Hello,

We supply storage and service garages and need a four-post drive-on vehicle lift that stands on the finished floor. Owners want to park a second car underneath and to service the upper one. We expect to sell 1,000 a year.

It must raise cars of up to 3,500 kg, with up to 60% of that on one axle, and take a test load half as heavy again without lasting bend. Wheelbases go up to 3,400 mm. Tyres measure up to 1,800 mm over their outsides and at least 1,100 mm between their insides. Mirrors need 2,100 mm between the posts. Many cars are low, so the drive-on slope may not exceed 13 degrees, nor the lowered runways 200 mm.

With everything fitted, the lowered lift must stay within 6.2 x 3.2 m and 2.5 m high. Raised, it must leave 1,500 mm free underneath. Cars stay up for weeks, so holding them may not depend on pressure or power. Holding heights should be no more than 130 mm apart. If whatever carries one corner fails, that corner may drop 80 mm at most. A car must not roll off either end.

One person works the lift. Freeing it to come down takes one hand, in one place, with under 100 N. Anything carried by hand in use weighs under 25 kg. Full rise takes 75 seconds at most, from a 230 V, 16 A socket.

The garages are indoors, but cars bring in salt water. Floors can be 20 mm out of level between posts, and pits are not allowed. Our fitters use 3/4 inch floor anchors. A rolling jack may be added later between the runways; its rollers are 25 mm wide and need a ledge on each side.

The maker is a steel fabricator. Its press brake and its powder oven both stop at 3 m.

Regards,
Purchasing

## Design

**What the corners carry**

3,500 kg is 34 kN; I rate the lift at 40 kN. The rising platform adds an estimated 6.5 kN. An even corner carries 46.5 / 4 = 11.6 kN. With 60% on one axle close to a crossbeam, a runway end carries about 15 kN and a corner about 16 kN. One wheel on a ramp is 0.3 x 40 = 12 kN.

**How to raise four corners together**

| Choice | Sized at the limits | Result |
|---|---|---|
| Screw in each post | 46.5 kN x 1.743 m / 75 s = 1.1 kW; at 30% efficiency 3.6 kW at the shaft | More than a 16 A socket gives after motor losses |
| Cylinder in each post | Oil goes first to the lightest corner | Needs a levelling system |
| One cylinder, four ropes | One rod moves all ropes equally | Chosen |
| Rod pushing | A 30 mm rod 1,743 mm long buckles at about 27 kN; three times 46.5 kN takes about 45 mm | Rejected: over twice the rod's mass |
| Rod pulling | 46.5 kN in tension | Chosen |

The cylinder lies in the left runway, so it adds no height. Its rod draws a pull bar forward. Four 11 mm ropes run from the bar round sheaves at the runway's ends, through the hollow crossbeams, under a sheave at each corner and up to the post caps. The platform rises 1 mm per millimetre of rod. The front pair of ropes sits on one diagonal of the bar and the rear pair on the other, so a heavy axle does not bend the rod.

Bore 75 less rod 30 leaves 3,711 mm². The rated load needs 46.5 kN / 3,711 mm² = 125 bar before friction. The relief valve, at 160 bar, gives 59 kN. Full stroke takes 6.5 litres, or 62 s at 6.3 l/min.

**Sheaves against width**

The sheaves are 150 mm, with a pitch diameter of 140 mm, or 12.7 rope diameters. Eighteen diameters would move each corner sheave's inner edge 58 mm further towards the car. I kept the width and accepted faster rope wear, but a worn rope can part with someone under the car. All sheaves must grow to 18 x 11 = 198 mm pitch diameter, and the beam ends, runway ends, rope windows and pull bar have to be laid out afresh round them. The hardest-worked bush turns a rope through 180 degrees: 32 kN / (38 x 20 mm) = 42 MPa.

**Holding a car for weeks**

Each corner rests on a steel pawl in a ladder. Windows cut in the post itself would follow the floor's 20 mm error. A separate ladder hung from the cap on an M20 rod adjusts 26 mm down and 36 mm up. It has 14 rungs at 117 mm.

The rung meets the pawl about 32 mm outside its pivot, so the load turns the pawl harder against its stop: 16 kN x 32 mm = 510 Nm. No hand can free it loaded; the operator first raises the platform a little. Bearing on the rung is 16 kN / (15 x 6 mm) = 178 MPa, so both are S355.

One handle turns a front crank, and a tube along the runway turns the rear one. Each crank pulls two pawls by rods. Slots in the rod eyes let the pawls ratchet on the way up.

**When a rope goes slack**

A second latch at each corner carries a roller that leans on the taut rope. If the rope slackens, two springs swing the latch into its own windows, at 58.5 mm pitch, whatever the handle is doing. After the 7 degrees of swing that reach a rung, the springs still give about 7.5 Nm. Pushing a slack rope aside takes an estimated 5.6 Nm at full rise. These springs are yellow, because the pawl's weaker spring has the same outside size.

**Beams, posts and runways**

The crossbeam is a 150 x 80 x 5 box in S355, folded to 7.5 mm inside radius. At the rope window and bolt hole its modulus is about 68 cm³. On the locks, 15 kN x 577 mm / 68 cm³ = 127 MPa. Its ends run inside open, lipped posts on plastic blocks.

The runways are 4,166 x 508 mm and 965 mm apart. A 12 kN wheel at mid-span, with the runway's own weight, gives 13.8 kNm / 113 cm³ = 122 MPa in S355. Each deck is two folded lengths, butt-welded, because the brake stops at 3 m. Its inner edge folds into the jack's ledge. The ties under the cylinder are bolted, so it can drop out for new seals.

**Ramps one person can lift**

A folded 5 mm steel ramp with 60 mm flanges and a rib every 115 mm weighs about 27 kg before its pins. Hollow aluminium planks with a steel hook plate come to an estimated 19.6 kg. The ramps unhook before a rise, and drop-in stops take their place.

**Materials and processes**

| Pieces | Material | Process and what it asks |
|---|---|---|
| Posts | S235 | Laser, fold, weld, powder; holes clear of bends |
| Crossbeams | S355 | Laser, fold, weld, powder; holes clear of bends |
| Runways, end flanges | S355 | Laser, fold, weld; painted, too long for the oven |
| Lock bar | S235 tube | Saw, weld, paint |
| Cheeks, ladders, caps | S355 | Laser, powder; cheeks' pivot holes reamed after welding |
| Pawls, latches | S355, zinc | Laser, ream; flat landing face |
| Lock pivots | 42CrMo4, zinc | Turn; circlip grooves |
| Sheaves, sheave pins | C45, zinc | Turn; pins hardened and ground |
| Slide blocks | HDPE | Mould; draft, cored backs |
| Slide pads | Acetal | Laser, drill |
| Ramp planks | 6061-T6 | Extrude, saw, weld; thick lips at welds |
| Springs | Spring steel, zinc | Coil |

Bought: power unit, cylinder, swaged galvanised ropes, hoses, bushes, clevises and fasteners.

**Order of assembly**

1. Weld and coat the frames.
2. Fit cranks, rods, pawls, latches, ladders and blocks to the beams.
3. Fit cylinder, pull bar, ropes and sheaves in the left runway; bolt on its ties.
4. Slide posts over the beam ends and bolt on the caps.
5. Bolt the runways between the end frames.
6. Lead the ropes up to the caps, then fit corner sheaves and guards.
7. Couple the lock bar, hang the power unit, connect the hoses and fill.
8. Level ladders and ropes at the caps.

**Check against the brief**

| Target | Verdict |
|---|---|
| 3,500 kg raised | To be tested: I allow 15% for friction, but it could be near 30%, where the relief valve would open under the rated 40 kN, though not yet under 3,500 kg. Measure on the first lift |
| Test load, no lasting bend | To be tested: beam section about 164 MPa, but window corners peak at an estimated twice that. Hence S355 in the crossbeams: 2 x 164 = 328 of 355 MPa, where S235 would be 93 MPa short. The factor of two is a guess, so strain at the corners is to be measured under the test load |
| Wheelbase 3,400 | Met: 4,166 runway |
| Tyres 1,800 / 1,100 | Met: 1,981 / 965 |
| 2,100 between posts | Met: 2,413 |
| Slope 13°, runway 200 | Met: 11.5°, 177 (180 at the hook plate). Levelled over a rear floor 20 mm low: asin(185 / 826) = 12.9°, 197 (200) |
| 6.2 x 3.2 x 2.5 m | Met: about 5.6 x 2.85 x 2.23 m |
| 1,500 underneath | Met: 1,693 under the beams on the top lock |
| Holds without pressure or power | Met: steel locks |
| Heights 130 apart | Met: 117, from a first lock 162 mm above the lowered position |
| Corner drop 80 | To be tested: 58.5 pitch plus the latch's swing |
| No rolling off | Stops about 115 above the deck; to be tested |
| Release under 100 N | One hand on one handle frees all four pawls; the other works the lowering lever. Force to be tested: springs alone ask about 45 N |
| Carried pieces 25 kg | Met by estimate: 19.6 |
| 75 s, 16 A socket | 62 s by pump flow, 2.2 kW motor; to be tested loaded |
| Salt water | Most steel is painted or zinc plated. The ropes are galvanised, at no loss of strength, and the circlips, spring pins and shoulder screws are zinc-flake coated, as oil or blackening alone would let them rust; to be tested |
| Floor 20 out of level, no pit | Met: ladders 26 down, 36 up; ropes take up 78 |
| 3/4 inch anchors | Met: 23 mm holes |
| Jack rollers 25 wide | Met: 32 flat; strength to be tested with the chosen jack |
| 3 m brake and oven | Met: decks in two lengths, long pieces painted |
| 1,000 a year | Processes chosen for it; not costed |

Other weak spots are mine too. As I recall, EN 1493 asks for 18 rope diameters at the sheaves, which this lift does not meet. It weighs an estimated 959 kg. Slide blocks and lock clevises are reached only by taking the post off the beam.

**Open points**

The model that follows doesn't have this yet, and it holds up the release:

- larger sheaves, with the new layout they need

design.py (build123d, millimetres) builds the pieces and their assembly, and ends with product, the parts list, where each made piece names the folder of its shop programs. Part 1 of 3:

FILE: design.py
"""Four-post drive-on vehicle lift for 40 kN, lowered. The ramps are at +x, the power side at -y."""
from math import asin, cos, degrees, pi, radians, sin, tan

from build123d import *


RATED, TRAVEL = 40000, 1743
MOTOR_W, FLOW, RELIEF = 2200, 6.3, 160  # l/min for a rise of one minute; bar, a tenth over the 145 that the rated load needs with friction
POST_X, FACE_Y, HEIGHT = 2124, 1206.5, 2146  # middle, open face and top of the columns

# Posts. Sizes in y run outward from the column's open face.
BASE, BASE_T, BASE_Y = 305, 10, 66.5
ANCHOR_D, ANCHOR_PITCH = 23, 260  # for 3/4 inch floor anchors
POST_W, POST_D, POST_T, LIP, LIP_RETURN = 170, 127, 4, 26, 19
LUG_D, LUG_L, LUG_Z = 16, 48, 215
CAP_W, CAP_D, CAP_T, STUD_HOLE = 178, 137, 12, 25
CAP_Z, CAP_BOLT_DROP, CAP_TAB_T = HEIGHT - CAP_T, 20, 6
LADDER_W, LADDER_T, LADDER_Y, LADDER_Z, LADDER_L = 146, 6, 104, 40, 2000
LOCKS, LOCK_PITCH, FIRST_LOCK, WINDOW_W, WINDOW_H = 14, 117, 162, 24, 75
CATCH_PITCH, CATCH_H = LOCK_PITCH / 2, 36  # the slack latch's windows
HANGER_D, HANGER_L, HANGER_THREAD, HANGER_EDGE, HANGER_LAP, HANGER_Y = 20, 220, 110, 1.8, 70, LADDER_Y - 1
HANGER_Z = LADDER_Z + LADDER_L - HANGER_LAP
KEY_W, KEY_T, KEY_X, KEY_Y, KEY_LAP, KEY_NOTCH_W, KEY_NOTCH_H = 35, 6, 55, 100, 50, 25, 90  # the cap's key and the ladder's notch for it
KEY_L = CAP_Z - LADDER_Z - LADDER_L + KEY_LAP

# Crossbeams and their ends
BEAM_W, BEAM_H, BEAM_T, BEAM_BEND, BEAM_END = 80, 150, 5, 7.5, 1088
BEAM_LIP = 45  # the box is a J section, closed by a web on its front side
BEAM_TOP, FLOOR_TOP = BASE_T + BEAM_H, BASE_T + BEAM_T
ROPE_WINDOW_W, ROPE_WINDOW_H, ROPE_WINDOW_Z = 420, 76, 96
SADDLE_D, SADDLE_Y, SADDLE_Z, NUT_BAR_L, NUT_BAR_T = 16, 395, 35, 282, 15  # inside the beam
NUT_BAR_Z = BEAM_TOP - BEAM_T - NUT_BAR_T
CHEEK_T, CHEEK_IN, CHEEK_OUT, CHEEK_TOP, SLOPE = 8, -146, 101, 272, 45
CHEEK_X = BEAM_W / 2 + CHEEK_T
RIDGE_Y = CHEEK_IN + (CHEEK_TOP - BEAM_TOP) / tan(radians(SLOPE))
GUARD_T, GUARD_L, GUARD_LIP, GUARD_SKIRT, GUARD_LUG_T = 2, 156, 30, 14, 8
GUARD_SCREW_X, GUARD_SCREW_DROP = 28, 52
BLOCK_H, BLOCK_T, BLOCK_WALL, BLOCK_IN, BLOCK_STEP, BLOCK_DRAFT, BLOCK_EDGE = 200, 31.5, 4, 5, 20.5, 1, 3
BLOCK_OUT = POST_D - POST_T - 1
BLOCK_SCREW_Y, BLOCK_SCREW_PITCH, BLOCK_BOSS, TONGUE_T, SHOULDER_L = 56, 140, 10, 15, 10

# Ropes and sheaves
ROPE_D, SHEAVE_D, SHEAVE_T, SHEAVE_R, GROOVE_R, GROOVE_FLARE = 11, 150, 20, 70, 5.8, 15
PIN_D, PIN_PLAY, PIN_L, PIN_EDGE, PIN_TAP, PIN_HOLE = 38, 0.06, 111, 2, 15, 38.3
TAB_L, TAB_W, TAB_T, TAB_PITCH, TAB_SLOT_W, TAB_SLOT_H = 66, 22, 5, 36, 22.2, 4
BUSH_D, WASHER_D, WASHER_T, SPACER_D, SPACER_WALL = 42, 100, 3, 45, 3
PACK = SHEAVE_T + 2 * WASHER_T
SHEAVE_Y, SHEAVE_Z = -35, 158
ROPE_Y = SHEAVE_Y + SHEAVE_R
STACK_X, STACK_Y, STACK_Z, STACK_BOSS_D = 2052, 120, BEAM_TOP - BEAM_W, 56  # sheave stacks in the power runway
KEEPER_D, KEEPER_GAP, KEEPER_DROP, KEEPER_TURN = 12, 4, 40, 80  # gap to the rim, and angles round a beam's and a runway's sheave
KEEPER_R = (SHEAVE_D + KEEPER_D) / 2 + KEEPER_GAP
STUD_D, STUD_THREAD, STUD_NUT, STOP_L, TAKE_UP = 22, 120, 18, 76, 78  # swaged rope ends: the stud's sleeve is as long as the stop's, 7 rope diameters
STUD_SPACER_D, STUD_SPACER_WALL, STUD_SPACER_L = 35, 6, 45
STUD_L, STUD_OUT = STUD_THREAD + STOP_L, STUD_SPACER_L + STUD_THREAD - TAKE_UP

# Locks
PIVOT_D, PIVOT_Y, PIVOT_Z, PAWL_T, PAWL_X, PAWL_BOSS = 25, 75, 126, 15, 20, 22
NOSE_OUT, NOSE_DROP, TAIL_OUT, TAIL_DROP, STOP_BAR = 42, 80, 6, 105, 15
PAWL_TIP, LATCH_TIP = 14, 8
ARM_W, PAWL_ARM, LATCH_ARM, LATCH_SWING, ROD_EYE = 16, 108, 138, 14, (-34, -62)
ROLLER_D, ROLLER_ROOT, ROLLER_T, AXLE_D = 40, 28, 24, 10
CLIP_AT, AXLE_CLIP, CRANK_CLIP, CLIP_PLAY = PAWL_T + ROLLER_T + 1, (8, 1), (6, 0.7), 0.05  # DIN 6799 groove and thickness
ARM_LEAN = degrees(asin((PIVOT_Y - ROPE_Y - (ROPE_D + ROLLER_ROOT) / 2) / LATCH_ARM))
SPRING_D, SPRING_WIRE, SPRING_COILS, SPRING_L, SPRING_FREE = 12, 1.2, 32, 97, 60
LATCH_WIRE, LATCH_COILS = 1.5, 27  # the latch's own springs
SPRING_ARMS, SPRING_TAB_T, SPRING_TAB_L, EYE_D = (104, 86), 3, 8, 6.2
SPRING_Y = -ARM_W / 2 - SPRING_TAB_L
COLLAR_D, COLLAR_WALL, MIDDLE_COLLAR, SIDE_COLLAR = 30, 2, 2 * PAWL_X - PAWL_T - 0.6, (BEAM_W - PAWL_T) / 2 - PAWL_X - 0.5
LOCK_Y, LOCK_Z, SHAFT_D, BAR_D, BAR_WALL = -1028, 48, 16, 25, 2
FLANGE_D, FLANGE_T, FLANGE_GAP, FLANGE_SCREW_R = 68, 8, 10, 24
HUB_D, HUB_L, HUB_PIN_AT, CROSS_PIN_D, CROSS_PIN_L, CROSS_PIN_TURN = 32, 30, 10, 4, 30, 161
CRANK_R, CRANK_T, EAR_R, HEEL_L, HEEL_R, RELEASE = 22, 20, 9.5, 34, 6, 38
CRANK_PIN_D, JOURNAL_D, JOURNAL_L, LINK_W, LINK_T, LOST_MOTION = 12, 8, 6, 18, 5, 14
CRANK_PIN_SHOULDER = PAWL_X + (CRANK_T - JOURNAL_L) / 2
ROD_D, ROD_START, ROD_SHORT, ROD_THREAD = 6, 25, 20, 35
CLEVIS_L, CLEVIS_W, CLEVIS_SLOT = 36, 12, 24  # DIN 71752 G 6 x 24
HANDLE_D, HANDLE_NECK, HANDLE_L, HANDLE_BEND, HANDLE_R, HANDLE_LEAN = 14, 55, 110, 60, 28, -12  # pulled, it passes post and tank by 100 mm or more
HOLDER_X, HOLDER_W, HOLDER_T, HOLDER_SCREW_PITCH, HOLDER_SCREW_Z = 10, 54, 3, 30, 76
SHAFT_IN = BEAM_W / 2 + FLANGE_GAP + FLANGE_T  # from the beam's middle to the coupling face
SHAFT_OUT, BAR_L = BEAM_W / 2 + 2.5 + HUB_L, 2 * (POST_X - SHAFT_IN - FLANGE_T / 2)

# Runways. Sizes in y run from the runway's middle toward its jack rail.
RUNWAY_L, RUNWAY_W, RUNWAY_H, RUNWAY_GAP, DECK_T, DECK_BEND = 4166, 508, 130, 965, 5, 7.5
RUNWAY_Y, RETURN_W, RAIL_W, RAIL_H, RAIL_RISE = (RUNWAY_GAP + RUNWAY_W) / 2, 62, 52, 40, 8
SEAM_X = -60  # each deck is two lengths, butt-welded and ground flush, for a 3 m brake
END_T, END_W, END_IN, END_OUT, END_TIP_W = 12, 482, 120, 127, 392
DECK_Z = BEAM_TOP + END_T  # underside of the deck
UNDER_Z = DECK_Z + DECK_T - RUNWAY_H
BOLT_PITCH, HOOK_X, HOOK_PITCH, HOOK_D, HOOK_L, HOOK_LEAD = 232, 2190, 296, 16, 45, 5
STIFFENER_W, STIFFENER_T, STIFFENER_Y = 50, 4, 105
TIE_W, TIE_LAP, CRADLE_X, CRADLE_T, SHEAVE_PLATE_T, BOSS_T = 40, 36, -160, 8, 15, 5
TIE_L, PLATE_TOP = RUNWAY_W - RETURN_W + TIE_LAP, STACK_Z - BOSS_T
TIE_PITCH = 440  # the power runway's ties are bolted, so that the cylinder drops out below
TIE_LUG_L = (RUNWAY_W - TIE_PITCH + TIE_W) / 2 + TIE_LAP
POWER_TIES, IDLER_TIES = (-1100, CRADLE_X, 900), (-2030, -700, 700, 2030)
STOP_W, STOP_T, STOP_BEND, STOP_FOOT, STOP_LEG, STOP_ANGLE = 430, 8, 18, 33, 136, 58
REAR_STOP_W, REAR_STOP_H, LEG_PITCH, LEG_W, LEG_T, LEG_L, LEG_TIP, LEG_PLAY = 360, 120, 180, 30, 15, 145, 14, 1  # drop-in wheel stops
UNION_X, UNION_Z, UNION_D = (-1914, -1752), 86, 14  # M14 x 1.5 hose faces

# Cylinder and pull bar
BORE, BARREL_D, RAM_D, RAM_END, STROKE = 75, 84, 30, 24, TRAVEL + 5
NECK, CAP_END, PISTON, GLAND, FORK_W, FORK_R, ANCHOR_T, ANCHOR_PIN = 42, 28, 50, 60, 62, 30, 25, 25
RING_GROOVE, RING_SLOT, RING_T, ANCHOR_RING, PIVOT_RING = 23.9, 1.3, 1.2, FORK_W / 2 + 0.3, CHEEK_X + 0.7  # DIN 471 25 x 1.2
ANCHOR_X, RAM_Z, PULL_X, PULL_H, PULL_T, PULL_HOLE_Z = -1950, 106, 1770, 84, 25, 17
RAM_WASHER_T, RETAINER_D, RETAINER_T = 4, 85, 6  # two washers hold the retainer over the heads of the ropes' stops
RAM_SHOULDER = 2 * RAM_WASHER_T + RETAINER_T
RAM_END_L = RAM_SHOULDER + PULL_T + 36
PAD_L, PAD_T, PAD_GAP, PAD_SCREW_PITCH, PAD_HOLE, PAD_SINK = 46, 10, 1, 22, 6.6, 15.4
WING_TOP, WING_H = DECK_Z - STIFFENER_W - PAD_GAP - PAD_T - RAM_Z, 24
GUIDE_L, GUIDE_W, GUIDE_H, GUIDE_T = PULL_X + 40, 45, 70, 2
GUIDE_Z = RAM_Z + WING_TOP - WING_H - PAD_T - PAD_GAP
BARREL_L = NECK + CAP_END + PISTON + STROKE + GLAND
PORTS, PORT_OUT = (NECK + CAP_END + 10, BARREL_L - GLAND - 10), 72

# Ramps. Sizes in x run down the slope from the hook plate's bend.
RAMP_X, RAMP_ANGLE, RAMP_L, RAMP_W, PLANK_T, SKIN, WELD_EDGE, WELD_LIP = 2232, 11.5, 826, 492, 24, 4, 25, 9
WELD_ROOT, WELD_BEVEL = 2, 30
HEAD_END, RIB_PITCH, PLANKS, HOOK_T, HOOK_BEND, HOOK_FLAT, HOOK_SLOPE, HOOK_SKIRT = 141, 50.5, 3, 8, 10, 81, 110, 32
PLANK_W = 3 * RIB_PITCH
TOE_START = HEAD_END + PLANKS * PLANK_W
RAMP_SCREWS = [(x, side * y) for x, y in ((36, 198), (78, 105)) for side in (-1, 1)]

# Power unit. Sizes run from the middle of its foot.
BRACKET_T, BRACKET_H, BRACKET_Z, STAND_OFF, BRACKET_SIDE, BRACKET_FRONT = 4, 106, 1444, 36, 199, 166
MOUNT_W, MOUNT_H, MOUNT_FRONT, MOUNT_SIDE, FOOT_T = 124, 78, 86, 109, 6
MOTOR_X, MOTOR_D, MANIFOLD_Z, TANK_TOP, TANK_H, TANK_W = -86, 160, -134, -184, 536, 180
UNIT_PORTS, UNIT_PORT_Y, GLAND_AT, LEVER_AT = (-66, -112), -72, (-200, 30, -58), (-182, 32, MANIFOLD_Z)

S235, S355, PAINT, ZINC = "mild steel S235", "structural steel S355", "light grey paint", "zinc steel"
MADE = {
    (S235, PAINT): "Base plate, Column, Caster lug, Cap tab, Ladder key, Pump bracket, Bracket rib, Nut bar, "
                   "Rod saddle, Pawl stop, Spring lug, Guard lug, Sheave guard, Rope keeper, Keeper plate, "
                   "Cross tie, Bolted tie, Tie lug, Cradle, Guide rail, Bar flange, Lock bar, Short rod, Long rod, Hook plate",
    (S355, PAINT): "Front beam, Rear beam, Front web, Rear web, Beam floor, "
                   "Cap plate, Ladder, Ladder rod, Cheek, Front power deck, Rear power deck, Idler deck, Deck stiffener, End flange, Sheave plate, "
                   "Sheave boss, Anchor lug, Pull bar, Wheel stop, Rear stop, Stop leg, Hook pin, Rod eye",
    (S235, ZINC): "Sheave spacer, Pin tab, Middle spacer, Side spacer, Spring eye, Roller axle, Crank, Shaft flange, Lock hub, Release handle, Pawl lug, Bar holder, "
                  "Stop retainer, Stud spacer",
    (S355, ZINC): "Pawl, Slack latch, Lock shaft, Crank pin",
    ("steel C45", ZINC): "Sheave, Sheave pin",
    ("alloy steel 42CrMo4", ZINC): "Lock pivot, Anchor pin",
    ("free-cutting steel 11SMnPb30", ZINC): "Roller",
    ("spring steel", ZINC): "Lock spring",
    ("acetal (POM)", "white plastic"): "Sheave washer, Slide pad",
    ("HDPE", "white plastic"): "Slide block",
    ("aluminium 6061-T6", "aluminium"): "Ramp head, Ramp plank, Ramp toe",
    ("spring steel", "yellow zinc steel"): "Latch spring"}
MATERIALS = {name: material for (material, _), names in MADE.items() for name in names.split(", ")}

UP = (Align.CENTER, Align.CENTER, Align.MIN)
DOWN = (Align.CENTER, Align.CENTER, Align.MAX)
CUT, SIDES = Mode.SUBTRACT, (-1, 1)


def toward(point, way, x_dir=None):
    """A place whose z axis points this way."""
    return Plane(origin=point, x_dir=x_dir, z_dir=way).location


def polar(length, angle):
    return Vector(length * cos(radians(angle)), length * sin(radians(angle)))


def folded(t, radius, *corners):
    """Section of a bent sheet, from the corners of its middle line and the inside radius."""
    with BuildSketch() as section:
        with BuildLine():
            FilletPolyline(*corners, radius=radius + t / 2)
        trace(line_width=t)
    return section.sketch


def make_plate(w, h, t, holes=(), corner=0):
    """A rectangular plate with holes (x, y, d)."""
    with BuildPart() as plate:
        with BuildSketch():
            RectangleRounded(w, h, corner) if corner else Rectangle(w, h)
            for x, y, d in holes:
                with Locations((x, y)):
                    Circle(d / 2, mode=CUT)
        extrude(amount=t)
    return plate.part


def make_round(d, length, bore=0, edge=0):
    """A length of bar or tube."""
    with BuildPart() as bar:
        Cylinder(d / 2, length, align=UP)
        if edge:
            chamfer(bar.edges().filter_by(GeomType.CIRCLE), edge)
        if bore:
            Hole(bore / 2)
    return bar.part


# ---- Posts


def make_base_plate():
    with BuildPart() as base:
        with BuildSketch():
            RectangleRounded(BASE, BASE, 10)
            with GridLocations(ANCHOR_PITCH, ANCHOR_PITCH, 2, 2):
                Circle(ANCHOR_D / 2, mode=CUT)
        extrude(amount=BASE_T)
    return base.part


def make_column():
    x, lip, front, back = (POST_W - POST_T) / 2, POST_W / 2 - LIP + POST_T / 2, POST_T / 2, POST_D - POST_T / 2
    half = [(lip, LIP_RETURN), (lip, front), (x, front), (x, back)]
    with BuildPart() as column:
        extrude(folded(POST_T, POST_T, *half, *[(-u, v) for u, v in half[::-1]]), CAP_Z - BASE_T, dir=(0, 0, 1))
        with Locations(toward((0, BASE_Y, CAP_Z - BASE_T - CAP_BOLT_DROP), (1, 0, 0))):
            Hole(13.5 / 2)
    return column.part


def make_caster_lug():
    return make_round(LUG_D, LUG_L)


def make_cap_plate():
    """A slack rope's stud tilts in its wide hole, and so gives way to the latch near full rise."""
    holes = [(0, ROPE_Y - POST_D / 2, STUD_HOLE), (0, HANGER_Y - POST_D / 2, HANGER_D + 1)]
    return make_plate(CAP_W, CAP_D, CAP_T, holes, corner=5)


def make_cap_tab():
    return make_plate(56, 2 * CAP_BOLT_DROP, CAP_TAB_T, [(0, 0, 13.5)])


def make_ladder_key():
    """Hangs under the cap on the pawl's side. A ladder that is turned round stands in its way, and the cap can't be bolted on."""
    return make_plate(KEY_W, KEY_L, KEY_T)


def make_ladder():
    """A row of windows for the pawl, and one at half the pitch for the latch; the lowest of each is open below and doesn't lock.
    The notched corner takes the cap's key, and lays the ladder one way only in the jig where its rod is welded."""
    rows = (PAWL_X, FIRST_LOCK, LOCKS, LOCK_PITCH, WINDOW_H), (-PAWL_X, FIRST_LOCK - LOCK_PITCH, 2 * LOCKS + 2, CATCH_PITCH, CATCH_H)
    with BuildPart() as ladder:
        with BuildSketch():
            Rectangle(LADDER_W, LADDER_L, align=UP[1:])
            for x, first, count, pitch, h in rows:
                rung = PIVOT_Z - NOSE_DROP + first - LADDER_Z
                with Locations((x, rung + (h + (count - 1) * pitch) / 2)), GridLocations(0, pitch, 1, count):
                    RectangleRounded(WINDOW_W, h, 2, mode=CUT)
                with Locations((x, 0)):
                    RectangleRounded(WINDOW_W, 2 * (rung - pitch + h), 2, mode=CUT)
            with Locations((0, LADDER_L)):
                Rectangle(HANGER_D, 2 * HANGER_LAP, mode=CUT)
            with Locations((LADDER_W / 2, LADDER_L)):
                RectangleRounded(2 * KEY_NOTCH_W, 2 * KEY_NOTCH_H, LADDER_T / 2, mode=CUT)
        extrude(amount=LADDER_T)
    return ladder.part


def make_ladder_rod():
    return make_round(HANGER_D, HANGER_L, edge=HANGER_EDGE)


def make_stud_spacer():
    """Stands between cap and rope nuts, and keeps the stud's sleeve above the slack latch's roller at full rise."""
    return make_round(STUD_SPACER_D, STUD_SPACER_L, STUD_SPACER_D - 2 * STUD_SPACER_WALL)


def make_pump_bracket():
    """Takes the power unit on the column's front or side."""
    m, end = BRACKET_T / 2, BRACKET_SIDE - BRACKET_T / 2
    with BuildPart() as bracket:
        extrude(folded(BRACKET_T, BRACKET_T, (m, BRACKET_FRONT), (m, m), (end, m), (end, STAND_OFF)), BRACKET_H / 2, both=True)
        with BuildSketch(Plane.YZ), Locations((MOUNT_FRONT, 0)), GridLocations(MOUNT_W, MOUNT_H, 2, 2):
            Circle(9 / 2)
        with BuildSketch(Plane.XZ), Locations((MOUNT_SIDE, 0)), GridLocations(MOUNT_W, MOUNT_H, 2, 2):
            Circle(9 / 2)
        extrude(amount=BRACKET_T, both=True, mode=CUT)
    return bracket.part


def make_bracket_rib():
    return make_plate(STAND_OFF - BRACKET_T, BRACKET_H, BRACKET_T)


# ---- Crossbeams


def make_beam(inward, web=False):
    """The J section or its web; the rope window is in the wall that faces the runways."""
    x, top = (BEAM_W - BEAM_T) / 2, BEAM_H - BEAM_T / 2
    with BuildPart() as beam:
        with BuildSketch(Plane.XZ):
            if web:
                with Locations((-x, 0)):
                    Rectangle(BEAM_T, BEAM_H - BEAM_LIP, align=UP[1:])
            else:
                add(folded(BEAM_T, BEAM_BEND, (-x, BEAM_H - BEAM_LIP), (-x, top), (x, top), (x, 0)))
        extrude(amount=BEAM_END, both=True)
        with BuildSketch(Plane.YZ), Locations((-RUNWAY_Y, ROPE_WINDOW_Z - BASE_T)):
            RectangleRounded(ROPE_WINDOW_W, ROPE_WINDOW_H, 15)
        extrude(amount=inward * BEAM_W, mode=CUT)
        for y, z, d in ((LOCK_Y, LOCK_Z, SHAFT_D), (-SADDLE_Y, SADDLE_Z, SADDLE_D), (SADDLE_Y, SADDLE_Z, SADDLE_D)):
            with Locations(toward((0, y, z - BASE_T), (1, 0, 0))):
                Hole((d + 0.3) / 2)
        with Locations([(0, a * RUNWAY_Y + b * BOLT_PITCH / 2) for a in SIDES for b in SIDES]):
            Hole(14 / 2)
    return beam.part


def make_front_beam():
    return make_beam(1)


def make_rear_beam():
    return make_beam(-1)


def make_front_web():
    return make_beam(1, web=True)


def make_rear_web():
    return make_beam(-1, web=True)


def make_beam_floor():
    with BuildPart() as floor:
        with BuildSketch():
            Rectangle(BEAM_W, 2 * (FACE_Y + CHEEK_OUT))
            with GridLocations(BEAM_W, 0, 2, 1):
                Rectangle(2 * BEAM_T, 2 * BEAM_END, mode=CUT)
        extrude(amount=BEAM_T)
    return floor.part


def make_nut_bar():
    return make_plate(44, NUT_BAR_L, NUT_BAR_T, [(0, side * BOLT_PITCH / 2, 12) for side in SIDES])


def make_rod_saddle():
    """Ties the beam's walls and limits the sag of the long lock rod."""
    return make_round(SADDLE_D, BEAM_W)

def make_cheek():
    outline = (CHEEK_IN, BASE_T), (CHEEK_OUT, BASE_T), (CHEEK_OUT, CHEEK_TOP), (RIDGE_Y, CHEEK_TOP), (CHEEK_IN, BEAM_TOP)
    with BuildPart() as cheek:
        with BuildSketch() as sketch:
            Polygon(*outline, align=None)
            fillet(sketch.vertices().group_by(Axis.Y)[-1], GUARD_T)
        extrude(amount=CHEEK_T)
        with Locations((SHEAVE_Y, SHEAVE_Z)):
            Hole(PIN_HOLE / 2)
        with Locations((PIVOT_Y, PIVOT_Z)):
            Hole(PIVOT_D / 2)
        with Locations((SHEAVE_Y - TAB_PITCH, SHEAVE_Z)):
            Hole(8 / 2)
        with Locations((BLOCK_SCREW_Y, PIVOT_Z)), GridLocations(0, BLOCK_SCREW_PITCH, 1, 2):
            Hole(6 / 2)
    return cheek.part


def make_pawl_stop():
    return make_plate(STOP_BAR, STOP_BAR, BEAM_W)

def make_spring_tab(reach, length):
    """The spring's hook passes through its eye at the origin."""
    with BuildPart() as tab:
        with BuildSketch():
            with Locations((-SPRING_D / 2, 0)):
                Rectangle(reach + SPRING_D / 2, length, align=(Align.MIN, Align.MAX))
            with Locations((0, -SPRING_WIRE / 2)):
                Circle(4.2)
                Circle(1.5, mode=CUT)
        extrude(amount=SPRING_TAB_T / 2, both=True)
    return tab.part


def make_spring_eye():
    return make_spring_tab(SPRING_D / 2, SPRING_TAB_L)


def make_spring_lug():
    return make_spring_tab(BEAM_W / 2 - PAWL_X, 12)


def make_guard_lug():
    return make_plate(BEAM_W - 2 * GUARD_SCREW_X, 20, GUARD_LUG_T, [(0, 0, 6)])


def make_sheave_guard():
    """Lies on the cheeks' slope, with its origin at their ridge and y up the slope."""
    m, x = GUARD_T / 2, CHEEK_X + 1.5 * GUARD_T
    ridge = Vector(m * tan(radians(SLOPE / 2)), m)
    with BuildPart() as guard:
        with BuildSketch(Plane.XZ.offset(4)):
            add(folded(GUARD_T, GUARD_T, (-x, GUARD_T - GUARD_SKIRT), (-x, m), (x, m), (x, GUARD_T - GUARD_SKIRT)))
        extrude(amount=GUARD_L - 4)
        with BuildSketch(Plane.YZ):
            add(folded(GUARD_T, GUARD_T, (-GUARD_LIP, m), ridge, ridge + polar(GUARD_LIP, -SLOPE)))
        extrude(amount=CHEEK_X - 1, both=True)
        with Locations([(side * GUARD_SCREW_X, -GUARD_SCREW_DROP) for side in SIDES]):
            Hole(7 / 2)
    return guard.part


def make_slide_block():
    """Runs on the column's side and back walls, and its tongue behind the lip; the slot guides the ladder, and the middle pocket clears the pivot's circlip."""
    w, slot_in, slot_out = BLOCK_WALL, LADDER_Y - 0.5, LADDER_Y + LADDER_T + 0.5
    screws = [(BLOCK_SCREW_Y, side * BLOCK_SCREW_PITCH / 2) for side in SIDES]
    with BuildPart() as block:
        for start, depth in ((BLOCK_IN, TONGUE_T), (BLOCK_STEP, BLOCK_T)):
            with BuildSketch(), Locations((start, 0)):
                Rectangle(BLOCK_OUT - start, BLOCK_H, align=(Align.MIN, Align.CENTER))
            extrude(amount=-depth, taper=BLOCK_DRAFT)
        chamfer(block.faces().sort_by(Axis.Z)[-1].edges(), BLOCK_EDGE)  # clears the column's bend
        with BuildSketch(Plane.XY.offset(-w)) as pockets:
            for start, end in ((BLOCK_IN, slot_in), (slot_out, BLOCK_OUT)):
                with Locations(((start + end) / 2, 0)):
                    Rectangle(end - start - 2 * w, BLOCK_H - 2 * w)
            with Locations((BLOCK_STEP + w / 2, 0)):
                Rectangle(w, BLOCK_H, mode=CUT)
            with Locations((BLOCK_OUT / 2, 0)), GridLocations(0, BLOCK_SCREW_PITCH / 3, 1, 4):
                Rectangle(BLOCK_OUT, w - 1, mode=CUT)
            with Locations(screws):
                Circle(BLOCK_BOSS, mode=CUT)
            fillet(pockets.vertices(), 0.3 * w)
            with Locations(((slot_in + slot_out) / 2, 0)):
                Rectangle(slot_out - slot_in, BLOCK_H + 2)
        extrude(amount=-BLOCK_T, taper=-BLOCK_DRAFT, mode=CUT)
        fillet(block.edges().filter_by_position(Axis.Z, -w - 0.01, 0.01 - w).filter_by_position(Axis.X, 0, slot_in - 1), w / 4)
        with BuildSketch(), Locations(screws):
            Circle(14.5 / 2)
        extrude(amount=SHOULDER_L - 0.2 - BLOCK_T, taper=BLOCK_DRAFT, mode=CUT)
        with Locations(screws):
            Hole(8.6 / 2)
    return block.part


# ---- Sheaves


def make_wheel(d, root, t, bore):
    """A wheel with a flared groove for the rope."""
    centre = Vector(root / 2 + GROOVE_R, 0)
    flank = centre + polar(GROOVE_R, 90 + GROOVE_FLARE)
    mouth = flank.Y + (d / 2 - flank.X) * tan(radians(GROOVE_FLARE))
    with BuildPart() as wheel:
        with BuildSketch(Plane.XZ):
            with BuildLine():
                Polyline(flank, (d / 2, mouth), (d / 2, t / 2), (bore / 2, t / 2), (bore / 2, -t / 2), (d / 2, -t / 2), (d / 2, -mouth), (flank.X, -flank.Y))
                ThreePointArc((flank.X, -flank.Y), (root / 2, 0), flank)
            make_face()
        revolve()
    return wheel.part


def make_sheave():
    return make_wheel(SHEAVE_D, 2 * SHEAVE_R - ROPE_D, SHEAVE_T, BUSH_D)


def make_sheave_washer():
    return make_round(WASHER_D, WASHER_T, PIN_D + 0.6)


def make_sheave_spacer():
    return make_round(SPACER_D, PACK, SPACER_D - 2 * SPACER_WALL)


def make_sheave_pin():
    """Its tab lies in the slot across its end, and keeps it from turning."""
    with BuildPart() as pin:
        with Locations((0, 0, -TAB_SLOT_H)):
            add(make_round(PIN_D - PIN_PLAY, PIN_L + TAB_SLOT_H, edge=PIN_EDGE))
        Box(2 * PIN_D, TAB_SLOT_W, TAB_SLOT_H, align=DOWN, mode=CUT)
        Cylinder(8 / 2, PIN_TAP, align=UP, mode=CUT)
        Cylinder(6.8 / 2, PIN_TAP + 5, align=UP, mode=CUT)
    return pin.part


def make_pin_tab():
    return make_plate(TAB_L, TAB_W, TAB_T, [(side * TAB_PITCH / 2, 0, 9) for side in SIDES], corner=5)


def make_rope_keeper():
    """Stands so near a sheave's rim that a slack rope can't leave the groove."""
    return make_round(KEEPER_D, BEAM_W)


def make_keeper_plate():
    """Hangs under a nut bar, and keeps the ropes where they leave the runway's sheaves."""
    return make_plate(NUT_BAR_L, NUT_BAR_Z - STACK_Z, BEAM_T)


# ---- Locks


def make_catch(arm, lean, nose, axle=False):
    """Hangs from its pivot: the nose lands on a rung, the tail bears on the stop, the arm takes the springs."""
    outline = [(PAWL_BOSS - 1, 6), (-PAWL_BOSS, 0), (-PAWL_BOSS, -TAIL_DROP), (TAIL_OUT, -TAIL_DROP), (TAIL_OUT, -NOSE_DROP - 10),
               (TAIL_OUT + 10, -NOSE_DROP), (NOSE_OUT, -NOSE_DROP), *[(out, rise - NOSE_DROP) for out, rise in nose]]
    with BuildPart() as catch:
        with BuildSketch():
            Polygon(*outline, align=None)
            Circle(PAWL_BOSS)
            SlotCenterPoint(polar(arm / 2, 90 + lean), (0, 0), ARM_W)
            if axle:
                with Locations(polar(arm, 90 + lean)):
                    Circle(AXLE_D + 1)
                    Circle(AXLE_D / 2, mode=CUT)
        extrude(amount=PAWL_T / 2, both=True)
        Hole(PIVOT_D / 2)
    return catch.part


def make_pawl():
    return make_catch(PAWL_ARM, ARM_LEAN, [(NOSE_OUT, PAWL_TIP)])


def make_pawl_lug():
    """Stands on the pawl's back, with its eye for the clevis at the origin."""
    with BuildPart() as lug:
        with BuildSketch():
            Circle(ARM_W / 2)
            Rectangle(-ROD_EYE[0] - PAWL_BOSS, ARM_W, align=(Align.MIN, Align.CENTER))
        extrude(amount=LINK_T / 2, both=True)
        Hole(EYE_D / 2)
    return lug.part


def make_slack_latch():
    """Its short nose, backed at 45 degrees, stops a falling corner within 70 mm."""
    neck = PAWL_BOSS - 1
    return make_catch(LATCH_ARM, ARM_LEAN + LATCH_SWING, [(NOSE_OUT, LATCH_TIP), (neck, LATCH_TIP + NOSE_OUT - neck)], axle=True)


def make_ring_pin(d, ring_at):
    """A pin with a circlip's groove this far to each side of its middle."""
    with BuildPart() as pin:
        Cylinder(d / 2, 2 * (ring_at + 5))
        chamfer(pin.edges().filter_by(GeomType.CIRCLE), 1)
        with Locations((0, 0, ring_at), (0, 0, -ring_at - RING_SLOT)):
            add(make_round(d + 1, RING_SLOT, RING_GROOVE), mode=CUT)
    return pin.part


def make_lock_pivot():
    return make_ring_pin(PIVOT_D - 0.1, PIVOT_RING)


def make_middle_spacer():
    return make_round(COLLAR_D, MIDDLE_COLLAR, COLLAR_D - 2 * COLLAR_WALL)


def make_side_spacer():
    return make_round(COLLAR_D, SIDE_COLLAR, COLLAR_D - 2 * COLLAR_WALL)


def make_roller():
    """Runs greased on its axle."""
    return make_wheel(ROLLER_D, ROLLER_ROOT, ROLLER_T, AXLE_D)


def make_clip_pin(d, clip_at, groove, clip_t):
    """A pin with a groove for a DIN 6799 clip."""
    with BuildPart() as pin:
        add(make_round(d - PIN_PLAY, clip_at + 4, edge=0.5))
        with Locations((0, 0, clip_at)):
            add(make_round(d, clip_t + CLIP_PLAY, groove), mode=CUT)
    return pin.part


def make_roller_axle():
    return make_clip_pin(AXLE_D, CLIP_AT, *AXLE_CLIP)


def make_lock_spring():
    return make_round(SPRING_D, SPRING_L, SPRING_D - 2 * SPRING_WIRE)


def make_latch_spring():
    """Two of them bend a slack rope aside. Its yellow finish tells it from the pawl's lighter spring."""
    return make_round(SPRING_D, SPRING_L, SPRING_D - 2 * LATCH_WIRE)


def make_crank():
    """Two ears for the rods, and two heels that land on the beam's floor at the ends of its swing."""
    ears = [polar(side * CRANK_R, 90 - RELEASE / 2) for side in SIDES]
    landing = degrees(asin((LOCK_Z - FLOOR_TOP - HEEL_R) / HEEL_L))
    with BuildPart() as crank:
        with BuildSketch():
            Circle(HUB_D / 2)
            SlotCenterPoint((0, 0), ears[0], 2 * EAR_R)
            for heel in (-landing, 180 + landing - RELEASE):
                SlotCenterPoint(polar(HEEL_L / 2, heel), (0, 0), 2 * HEEL_R)
        extrude(amount=CRANK_T / 2, both=True)
        Hole(SHAFT_D / 2)
        with Locations(ears):
            Hole(CRANK_PIN_D / 2)
        with Locations(toward((0, 0, 0), polar(1, CROSS_PIN_TURN))):
            Hole(CROSS_PIN_D / 2)
    return crank.part


def make_crank_pin():
    """Welded into an ear from behind; the rod's eye runs between its shoulder and a clip."""
    with BuildPart() as pin:
        Cylinder((CRANK_PIN_D - PIN_PLAY) / 2, CRANK_PIN_SHOULDER, align=UP)
        add(make_clip_pin(JOURNAL_D, CRANK_PIN_SHOULDER + JOURNAL_L, *CRANK_CLIP))
    return pin.part


def make_lock_shaft():
    with BuildPart() as shaft:
        add(make_round(SHAFT_D - PIN_PLAY, SHAFT_IN + SHAFT_OUT, edge=1))
        with Locations([toward((0, 0, z), (1, 0, 0)) for z in (SHAFT_IN, SHAFT_IN + SHAFT_OUT - HUB_L + HUB_PIN_AT)]):
            Hole(CROSS_PIN_D / 2)
    return shaft.part


def make_lock_hub():
    with BuildPart() as hub:
        add(make_round(HUB_D, HUB_L, SHAFT_D, edge=1))
        with Locations(toward((0, 0, HUB_PIN_AT), (1, 0, 0))):
            Hole(CROSS_PIN_D / 2)
    return hub.part


def make_flange(bore, hole):
    with BuildPart() as flange:
        add(make_round(FLANGE_D, FLANGE_T, bore + 0.2))
        with GridLocations(0, 2 * FLANGE_SCREW_R, 1, 2):
            Hole(hole / 2)
    return flange.part


def make_shaft_flange():
    return make_flange(SHAFT_D, 8)


def make_bar_flange():
    """The bar ends halfway through it and is welded in the bore, away from the screws' heads."""
    return make_flange(BAR_D, 9)


def make_lock_bar():
    return make_round(BAR_D, BAR_L, BAR_D - 2 * BAR_WALL)


def make_release_handle():
    with BuildPart() as handle:
        with BuildLine():
            FilletPolyline((0, 0), (HANDLE_NECK, 0), Vector(HANDLE_NECK, 0) + polar(HANDLE_L, HANDLE_BEND), radius=HANDLE_R)
        with BuildSketch(Plane.YZ):
            Circle(HANDLE_D / 2)
        sweep()
    return handle.part


def rod_ends(side):
    """The crank's ear and the pawl's eye, from the beam's middle. The long rod is on the upper ear."""
    ear = polar(side * CRANK_R, 90 - RELEASE / 2)
    return Vector(side * PAWL_X, LOCK_Y + ear.X, LOCK_Z + ear.Y), Vector(side * PAWL_X, side * (FACE_Y + PIVOT_Y + ROD_EYE[0]), PIVOT_Z + ROD_EYE[1])


def rod_reach(side):
    ear, eye = rod_ends(side)
    return (eye - ear).length


def rod_length(side):
    return round(rod_reach(side) - ROD_START - ROD_SHORT)


def make_long_rod():
    return make_round(ROD_D, rod_length(1))


def make_short_rod():
    return make_round(ROD_D, rod_length(-1))


def make_rod_eye():
    """The crank pin pulls at the origin; the slot lets the pawl ratchet without pushing the rod against it."""
    with BuildPart() as eye:
        with BuildSketch():
            SlotCenterPoint((ROD_START / 2 + 3, 0), (0, 0), LINK_W)
            SlotCenterPoint((LOST_MOTION / 2, 0), (0, 0), JOURNAL_D + 0.4, mode=CUT)
            with Locations((ROD_START, 0)):
                Rectangle(LINK_W, ROD_D, align=(Align.MIN, Align.CENTER), mode=CUT)
        extrude(amount=LINK_T / 2, both=True)
    return eye.part


def make_bar_holder():
    """A hook under the lock bar, with its origin on the runway's wall between the screws."""
    m, low = HOLDER_T / 2, LOCK_Z - BAR_D / 2 - 0.3 - HOLDER_T / 2 - HOLDER_SCREW_Z
    out = LOCK_Y + RUNWAY_Y + RUNWAY_W / 2 - BAR_D / 2 - 3
    with BuildPart() as holder:
        with BuildSketch(Plane.YZ):
            add(folded(HOLDER_T, HOLDER_T, (-m, 15), (-m, low), (out, low), (out, low + 18)))
        extrude(amount=HOLDER_W / 2, both=True)
        fillet(holder.edges().filter_by(Axis.Y).group_by(Axis.Z)[-1], 10)
        with Locations([toward((side * HOLDER_SCREW_PITCH / 2, 0, 0), (0, 1, 0)) for side in SIDES]):
            Hole(9 / 2)
    return holder.part


# ---- Runways. They and the lock bar are too long for the powder oven, and are painted.


def make_deck(length, holes=(), ties=()):
    """Deck, walls, return flange and jack rail in one sheet; holes (x, height, d) are in the outer wall, and the ties' holes in the return flange."""
    m = DECK_T / 2
    y, low = RUNWAY_W / 2 - m, UNDER_Z - DECK_Z + m
    corners = [(RETURN_W - RUNWAY_W / 2, low), (-y, low), (-y, m), (y, m), (y, low + RAIL_RISE), (y + RAIL_W, low + RAIL_RISE), (y + RAIL_W, low + RAIL_RISE + RAIL_H)]
    with BuildPart() as deck:
        with BuildSketch(Plane.YZ):
            add(folded(DECK_T, DECK_BEND, *corners))
        extrude(amount=length)
        for x, z, d in holes:
            with Locations(toward((x, -y, z - DECK_Z), (0, 1, 0))):
                Cylinder(d / 2, 2 * DECK_T, mode=CUT)
        for x in ties:
            with Locations((x, -TIE_PITCH / 2, low)):
                Cylinder(9 / 2, 2 * DECK_T, mode=CUT)
    return deck.part


def make_idler_deck():
    return make_deck(RUNWAY_L / 2)


def make_front_power_deck():
    return make_deck(RUNWAY_L / 2 + SEAM_X, [(RUNWAY_L / 2 + x, UNION_Z, UNION_D + 0.5) for x in UNION_X], [RUNWAY_L / 2 + x for x in POWER_TIES if x < SEAM_X])


def make_rear_power_deck():
    return make_deck(RUNWAY_L / 2 - SEAM_X, [(HOLDER_X - SEAM_X + side * HOLDER_SCREW_PITCH / 2, HOLDER_SCREW_Z, 9) for side in SIDES],
                     [x - SEAM_X for x in POWER_TIES if x > SEAM_X])


def make_deck_stiffener():
    with BuildPart() as tube:
        with BuildSketch(Plane.YZ):
            RectangleRounded(STIFFENER_W, STIFFENER_W, 1.5 * STIFFENER_T)
            offset(amount=-STIFFENER_T, mode=CUT)
        extrude(amount=RUNWAY_L / 2 - END_IN, both=True)
    return tube.part


def make_end_flange():
    """Rests on the beam, takes the ramp's pins or the rear stop's legs, and holds the tops of the sheave pins. Its side welds fill the deck's bends."""
    end, half = RUNWAY_L / 2, [(-END_IN, END_W / 2), (12, END_W / 2), (END_OUT, END_TIP_W / 2)]
    with BuildPart() as flange:
        with BuildSketch():
            Polygon(*[(x, -y) for x, y in half], *half[::-1], align=None)
            for x, pitch, d in ((POST_X, BOLT_PITCH, 14), (HOOK_X, HOOK_PITCH, HOOK_D + 1)):
                with Locations((x - end, 0)), GridLocations(0, pitch, 1, 2):
                    SlotCenterToCenter(6, d, rotation=90, mode=CUT)
            with Locations((POST_X + (BEAM_W + LEG_W) / 2 + LEG_PLAY - end, 0)), GridLocations(0, LEG_PITCH, 1, 2):
                RectangleRounded(LEG_W + 2 * LEG_PLAY, LEG_T + 4 * LEG_PLAY, 2, mode=CUT)
            with Locations((STACK_X - end, 0)), GridLocations(0, 2 * STACK_Y, 1, 2):
                Circle(PIN_HOLE / 2, mode=CUT)
        extrude(amount=END_T)
    return flange.part


def make_cross_tie():
    return make_plate(TIE_W, TIE_L, RAIL_RISE)


def make_bolted_tie():
    return make_plate(TIE_W, TIE_PITCH + TIE_W, RAIL_RISE, [(0, side * TIE_PITCH / 2, 9) for side in SIDES], corner=5)


def make_tie_lug():
    """Welded under the jack rail, with its tie as the jig."""
    return make_plate(TIE_W, TIE_LUG_L, RAIL_RISE, [(0, (TIE_W - TIE_LUG_L) / 2, 9)])


def make_guide_rail():
    """Hangs on a stiffener's side and carries the pull bar, so that the rod doesn't sag when the ropes are slack."""
    m = GUIDE_T / 2
    with BuildPart() as rail:
        with BuildSketch(Plane.YZ):
            add(folded(GUIDE_T, GUIDE_T, (-GUIDE_W, -m), (m, -m), (m, GUIDE_H)))
        extrude(amount=GUIDE_L / 2, both=True)
    return rail.part


def make_sheave_plate():
    x = STACK_X - RUNWAY_L / 2 + END_IN / 2
    holes = [(x, side * y, d) for y, d in ((STACK_Y, PIN_HOLE), (STACK_Y - TAB_PITCH, 8)) for side in SIDES]
    return make_plate(END_IN, RUNWAY_W - 2 * DECK_T, SHEAVE_PLATE_T, holes)


def make_sheave_boss():
    """Carries a stack above the plate, at the height of the beams' sheaves."""
    return make_round(STACK_BOSS_D, BOSS_T, PIN_HOLE)


def make_anchor_lug():
    """Stands between the front sheave plate and flange; the cylinder's pin is at the origin."""
    front, rear = 10 - RUNWAY_L / 2 - ANCHOR_X, END_IN - RUNWAY_L / 2 - ANCHOR_X
    low, high, r = PLATE_TOP - RAM_Z, BEAM_TOP - RAM_Z, RAM_Z - PLATE_TOP
    with BuildPart() as lug:
        with BuildSketch():
            Polygon((front, low), (0, low), polar(r, 40), (rear, high), (front, high), align=None)
            Circle(r)
        extrude(amount=ANCHOR_T / 2, both=True)
        Hole(ANCHOR_PIN / 2)
    return lug.part


def make_anchor_pin():
    return make_ring_pin(ANCHOR_PIN - 0.15, ANCHOR_RING)

def make_cradle():
    with BuildPart() as cradle:
        with BuildSketch():
            with Locations((0, UNDER_Z - RAM_Z)):
                Rectangle(100, 45, align=UP[1:])
            Circle(BARREL_D / 2 + 0.2, mode=CUT)
        extrude(amount=CRADLE_T / 2, both=True)
    return cradle.part


def make_wheel_stop():
    heel = Vector(-STOP_FOOT, STOP_T / 2)
    with BuildPart() as stop:
        with BuildSketch(Plane.XZ):
            add(folded(STOP_T, STOP_BEND, (STOP_FOOT, STOP_T / 2), heel, heel + polar(STOP_LEG, 180 - STOP_ANGLE)))
        extrude(amount=STOP_W / 2, both=True)
        short = stop.edges().filter_by(lambda edge: abs(edge.length - STOP_T) < 0.01).sort_by(Axis.X)
        fillet(short[:2] + short[-2:], 20)
        with GridLocations(0, BOLT_PITCH, 1, 2):
            Hole(14 / 2)
    return stop.part

def make_rear_stop():
    """Stands on the rear flange in the ramp's place, with its lower edge at y = 0."""
    with BuildPart() as stop:
        with BuildSketch() as outline:
            Rectangle(REAR_STOP_W, REAR_STOP_H, align=UP[1:])
            fillet(outline.vertices().group_by(Axis.Y)[-1], 20)
        extrude(amount=-STOP_T)
    return stop.part


def make_stop_leg():
    """Backs the rear stop and drops through the flange's slot; when a wheel pushes, its foot bears on the beam's wall."""
    top = REAR_STOP_H - 10
    with BuildPart() as leg:
        with BuildSketch() as outline:
            Polygon((0, top), (0, -LEG_L), (LEG_TIP, -LEG_L), (LEG_W, -2 * END_T), (LEG_W, END_T), (LEG_TIP, top), align=None)
            fillet(outline.vertices().group_by(Axis.Y)[0], 5)
        extrude(amount=LEG_T / 2, both=True)
    return leg.part


def make_pull_bar():
    with BuildPart() as bar:
        with BuildSketch() as outline:
            Rectangle(2 * (STACK_Y - SHEAVE_R) + 50, PULL_H)
            with Locations((0, WING_TOP)):
                Rectangle(2 * STIFFENER_Y + PAD_L - 4, WING_H, align=DOWN[1:])
            fillet(outline.vertices().filter_by(lambda corner: abs(corner.Y) > WING_H), 10)
        extrude(amount=PULL_T)
        Hole((RAM_END + 0.5) / 2)
        with GridLocations(2 * (STACK_Y - SHEAVE_R), 2 * PULL_HOLE_Z, 2, 2):
            Hole((STUD_D + 1) / 2)
        with Locations([toward((a * STIFFENER_Y + b * PAD_SCREW_PITCH / 2, 0, PULL_T / 2), (0, 1, 0)) for a in SIDES for b in SIDES]):
            Hole(6 / 2)
    return bar.part


def make_stop_retainer():
    """Keeps the ropes' stops in the pull bar while the ropes are slack."""
    return make_round(RETAINER_D, RETAINER_T, RAM_END + 0.5)


def make_slide_pad():
    with BuildPart() as pad:
        add(make_plate(36, PAD_L, PAD_T, corner=4))
        with Locations((0, 0, PAD_T)), GridLocations(0, PAD_SCREW_PITCH, 1, 2):
            CounterSinkHole(PAD_HOLE / 2, PAD_SINK / 2, counter_sink_angle=90)
    return pad.part


# ---- Ramps


def make_hook_plate():
    m, y, skirt = HOOK_T / 2, RAMP_W / 2 + HOOK_BEND + HOOK_T / 2, -HOOK_SKIRT
    bend = Vector(-m * tan(radians(RAMP_ANGLE / 2)), m)
    level = Rot(0, -RAMP_ANGLE, 0)
    with BuildPart() as plate:
        with BuildSketch(Plane.YZ.offset(10)):
            add(folded(HOOK_T, HOOK_BEND, (-y, skirt), (-y, m), (y, m), (y, skirt)))
        extrude(amount=HOOK_SLOPE - 10)
        with BuildSketch(Plane.XZ):
            add(folded(HOOK_T, HOOK_BEND, bend + polar(HOOK_FLAT, 180 + RAMP_ANGLE), bend, (HOOK_SLOPE, m)))
        extrude(amount=RAMP_W / 2 - 3, both=True)
        fillet(plate.edges().filter_by(lambda edge: abs(edge.length - HOOK_T) < 0.01).sort_by(Axis.X)[:2], 25)
        with Locations(level), Locations((HOOK_X - RAMP_X, 0)), GridLocations(0, HOOK_PITCH, 1, 2):
            Hole((HOOK_D + 0.3) / 2)
        with Locations(RAMP_SCREWS):
            Hole(9 / 2)
        with Locations(toward((RAMP_SCREWS[0][0], 0, -PLANK_T / 2 - 3), (0, 1, 0))):
            Hole(8 / 2)
    return plate.part


def make_hook_pin():
    with BuildPart() as pin:
        Cylinder(HOOK_D / 2, HOOK_L, align=UP)
        chamfer(pin.edges().sort_by(Axis.Z)[0], HOOK_LEAD)
    return pin.part


def make_extrusion(outline, webs, seams, ribs):
    """A hollow aluminium section with its tread at y = 0, sawn to the ramp's width; webs are (x, width).
    At a seam two bevelled lips are welded through, and stay thick as far as the weld softens them; the upper bead stands as a rib."""
    vee = WELD_LIP - WELD_ROOT
    mouth = vee * tan(radians(WELD_BEVEL))
    with BuildPart() as plank:
        with BuildSketch(mode=Mode.PRIVATE) as cells:
            Polygon(*outline, align=None)
            offset(amount=-SKIN)
            for x, width in webs + [(x, 2 * WELD_EDGE) for x in seams]:
                with Locations((x, 0)):
                    Rectangle(width, 2 * PLANK_T, mode=CUT)
        with BuildSketch():
            Polygon(*outline, align=None)
            add(cells.sketch, mode=CUT)
            with Locations([(x, -PLANK_T / 2) for x in seams]):
                Rectangle(2 * (WELD_EDGE - WELD_LIP), PLANK_T - 2 * WELD_LIP, mode=CUT)
            with Locations([Pos(x, y) * Rot(0, 0, turn) for x in seams for y, turn in ((0, 0), (-PLANK_T, 180))]):
                Polygon((-mouth, 0), (0, -vee), (mouth, 0), align=None, mode=CUT)
            for k in range(ribs):
                with Locations(((k + 1) * RIB_PITCH, 0)):
                    Trapezoid(5, 2, 65, align=UP[1:])
        extrude(amount=RAMP_W / 2, both=True)
    return plank.part


def make_ramp_head():
    with BuildPart() as head:
        add(make_extrusion([(3, 0), (3, -PLANK_T), (HEAD_END, -PLANK_T), (HEAD_END, 0)], [(x, 18) for x, _ in RAMP_SCREWS[::2]], [HEAD_END], 0))
        with Locations([toward((x, 0, y), (0, 1, 0)) for x, y in RAMP_SCREWS]):
            Hole(8 / 2)
    return head.part


def make_ramp_plank():
    return make_extrusion([(0, 0), (0, -PLANK_T), (PLANK_W, -PLANK_T), (PLANK_W, 0)], [(PLANK_W / 2, SKIN)], [0, PLANK_W], 2)


def make_ramp_toe():
    """Its last 30 mm lie flat on the floor."""
    length, slope = RAMP_L - TOE_START, tan(radians(RAMP_ANGLE))
    tip = RAMP_L * slope - DECK_Z / cos(radians(RAMP_ANGLE))
    outline = [(0, 0), (0, -PLANK_T), (length - 30, tip - 30 * slope), (length, tip), (length, 0)]
    return make_extrusion(outline, [(72, SKIN), (134, SKIN), (length, 50)], [0], 4)


# ---- Bought parts


def make_nut(d, flats, height, collar=0, flange=0):
    with BuildPart() as nut:
        with BuildSketch():
            RegularPolygon(flats / 2, 6, major_radius=False)
        extrude(amount=height)
        Cylinder(0.45 * flats, height + collar, align=UP)
        if flange:
            Cylinder(flange / 2, 0.15 * d, align=UP)
        Hole(d / 2)
    return nut.part


def make_bolt(d, length, flats, head, flange=0):
    with BuildPart() as bolt:
        with BuildSketch():
            RegularPolygon(flats / 2, 6, major_radius=False)
        extrude(amount=head)
        if flange:
            Cylinder(flange / 2, 0.15 * d, align=UP)
        Cylinder(d / 2, length, align=DOWN)
    return bolt.part


def make_screw(d, length, head_d, head, key, dome=0):
    """Socket, button and pan heads; without a key, a cross recess."""
    with BuildPart() as screw:
        if head:
            Cylinder(head_d / 2, head, align=UP)
            fillet(screw.edges().sort_by(Axis.Z)[-1], dome)
        else:
            Cone(d / 2, head_d / 2, (head_d - d) / 2, align=DOWN)
        Cylinder(d / 2, length, align=DOWN)
        with BuildSketch(Plane.XY.offset(head)):
            if key:
                RegularPolygon(key / 2, 6, major_radius=False)
            else:
                Rectangle(d, d / 5)
                Rectangle(d / 5, d)
        extrude(amount=-0.4 * d, mode=CUT)
    return screw.part


def make_shoulder_screw():
    with BuildPart() as screw:
        Cylinder(8 / 2, SHOULDER_L, align=UP)
        with Locations((0, 0, SHOULDER_L)):
            add(make_screw(6, SHOULDER_L + 11, 13, 5.5, 4, 0.5))
    return screw.part


def make_clevis():
    """With its eye at the origin and its thread toward -x."""
    with BuildPart() as clevis:
        with Locations((-10, 0, 0)):
            Box(34, CLEVIS_W, CLEVIS_W)
        fillet(clevis.edges().filter_by(Axis.Z).group_by(Axis.X)[-1], 5)
        with Locations(toward((-CLEVIS_L, 0, 0), (1, 0, 0))):
            Cylinder(10 / 2, 9, align=UP)
            Cylinder(ROD_D / 2, CLEVIS_L - CLEVIS_SLOT, align=UP, mode=CUT)
        Box(2 * CLEVIS_SLOT, CLEVIS_W, CLEVIS_W / 2, mode=CUT)
        Hole(6 / 2)
    return clevis.part


def make_clevis_pin(d, length, head_d, head, hole, end):
    with BuildPart() as pin:
        Cylinder(head_d / 2, head, align=UP)
        Cylinder(d / 2, length, align=DOWN)
        with Locations(toward((0, 0, end - length), (0, 1, 0))):
            Hole(hole / 2)
    return pin.part


def make_split_pin(d, through, tail):
    """Opened, with its origin on the axis of the pin that it secures."""
    with BuildPart() as pin:
        Cylinder(d / 2, through + d)
        with Locations(toward((0, 0, through / 2 + 1.2 * d), (0, 1, 0))):
            Cylinder(d, 0.9 * d)
            Cylinder(0.45 * d, d, mode=CUT)
        for side in SIDES:
            with Locations(Pos(0, 0, -through / 2 - 0.3 * d) * Rot(0, side * 120, 0)):
                Box(d / 2, 0.8 * d, tail, align=UP)
    return pin.part


def make_cross_pin():
    with BuildPart() as pin:
        Cylinder(CROSS_PIN_D / 2, CROSS_PIN_L, align=DOWN)
        chamfer(pin.edges().filter_by(GeomType.CIRCLE), 0.75, 0.4)
        Hole(CROSS_PIN_D / 2 - 0.8)
        with Locations((0, -CROSS_PIN_D / 2, 0)):
            Box(0.48, CROSS_PIN_D, CROSS_PIN_L, align=DOWN, mode=CUT)
    return pin.part


def make_e_clip(groove, t):
    with BuildPart() as clip:
        add(make_round(2 * groove, t, groove))
        with Locations((5, 0, 0)):
            Box(10, 0.85 * groove, 4, mode=CUT)
    return clip.part


def make_circlip():
    inner = RING_GROOVE / 2
    with BuildPart() as clip:
        with BuildSketch():
            with Locations((0, 0.6)):
                Circle(inner + 2.4)
            with Locations((0, -inner)):
                Rectangle(12.2, 8.8)
                Rectangle(4.2, 10, mode=CUT)
            Circle(inner + 4.4, mode=Mode.INTERSECT)
            Circle(inner, mode=CUT)
            with Locations([(side * 4.1, -inner - 1.8) for side in SIDES]):
                Circle(1, mode=CUT)
        extrude(amount=RING_T)
    return clip.part


def make_rope_stop():
    with BuildPart() as stop:
        Cylinder(STUD_D / 2 + 5, 2 * RAM_WASHER_T - 0.5, align=UP)
        chamfer(stop.edges().sort_by(Axis.Z)[-1], 1)
        Cylinder(STUD_D / 2, STOP_L, align=DOWN)
    return stop.part


def make_union():
    with BuildPart() as union:
        add(make_nut(UNION_D, 19, 7))
        with Locations((0, 0, -3)):
            Cylinder(UNION_D / 2, 46)
        Hole(6 / 2)
    return union.part
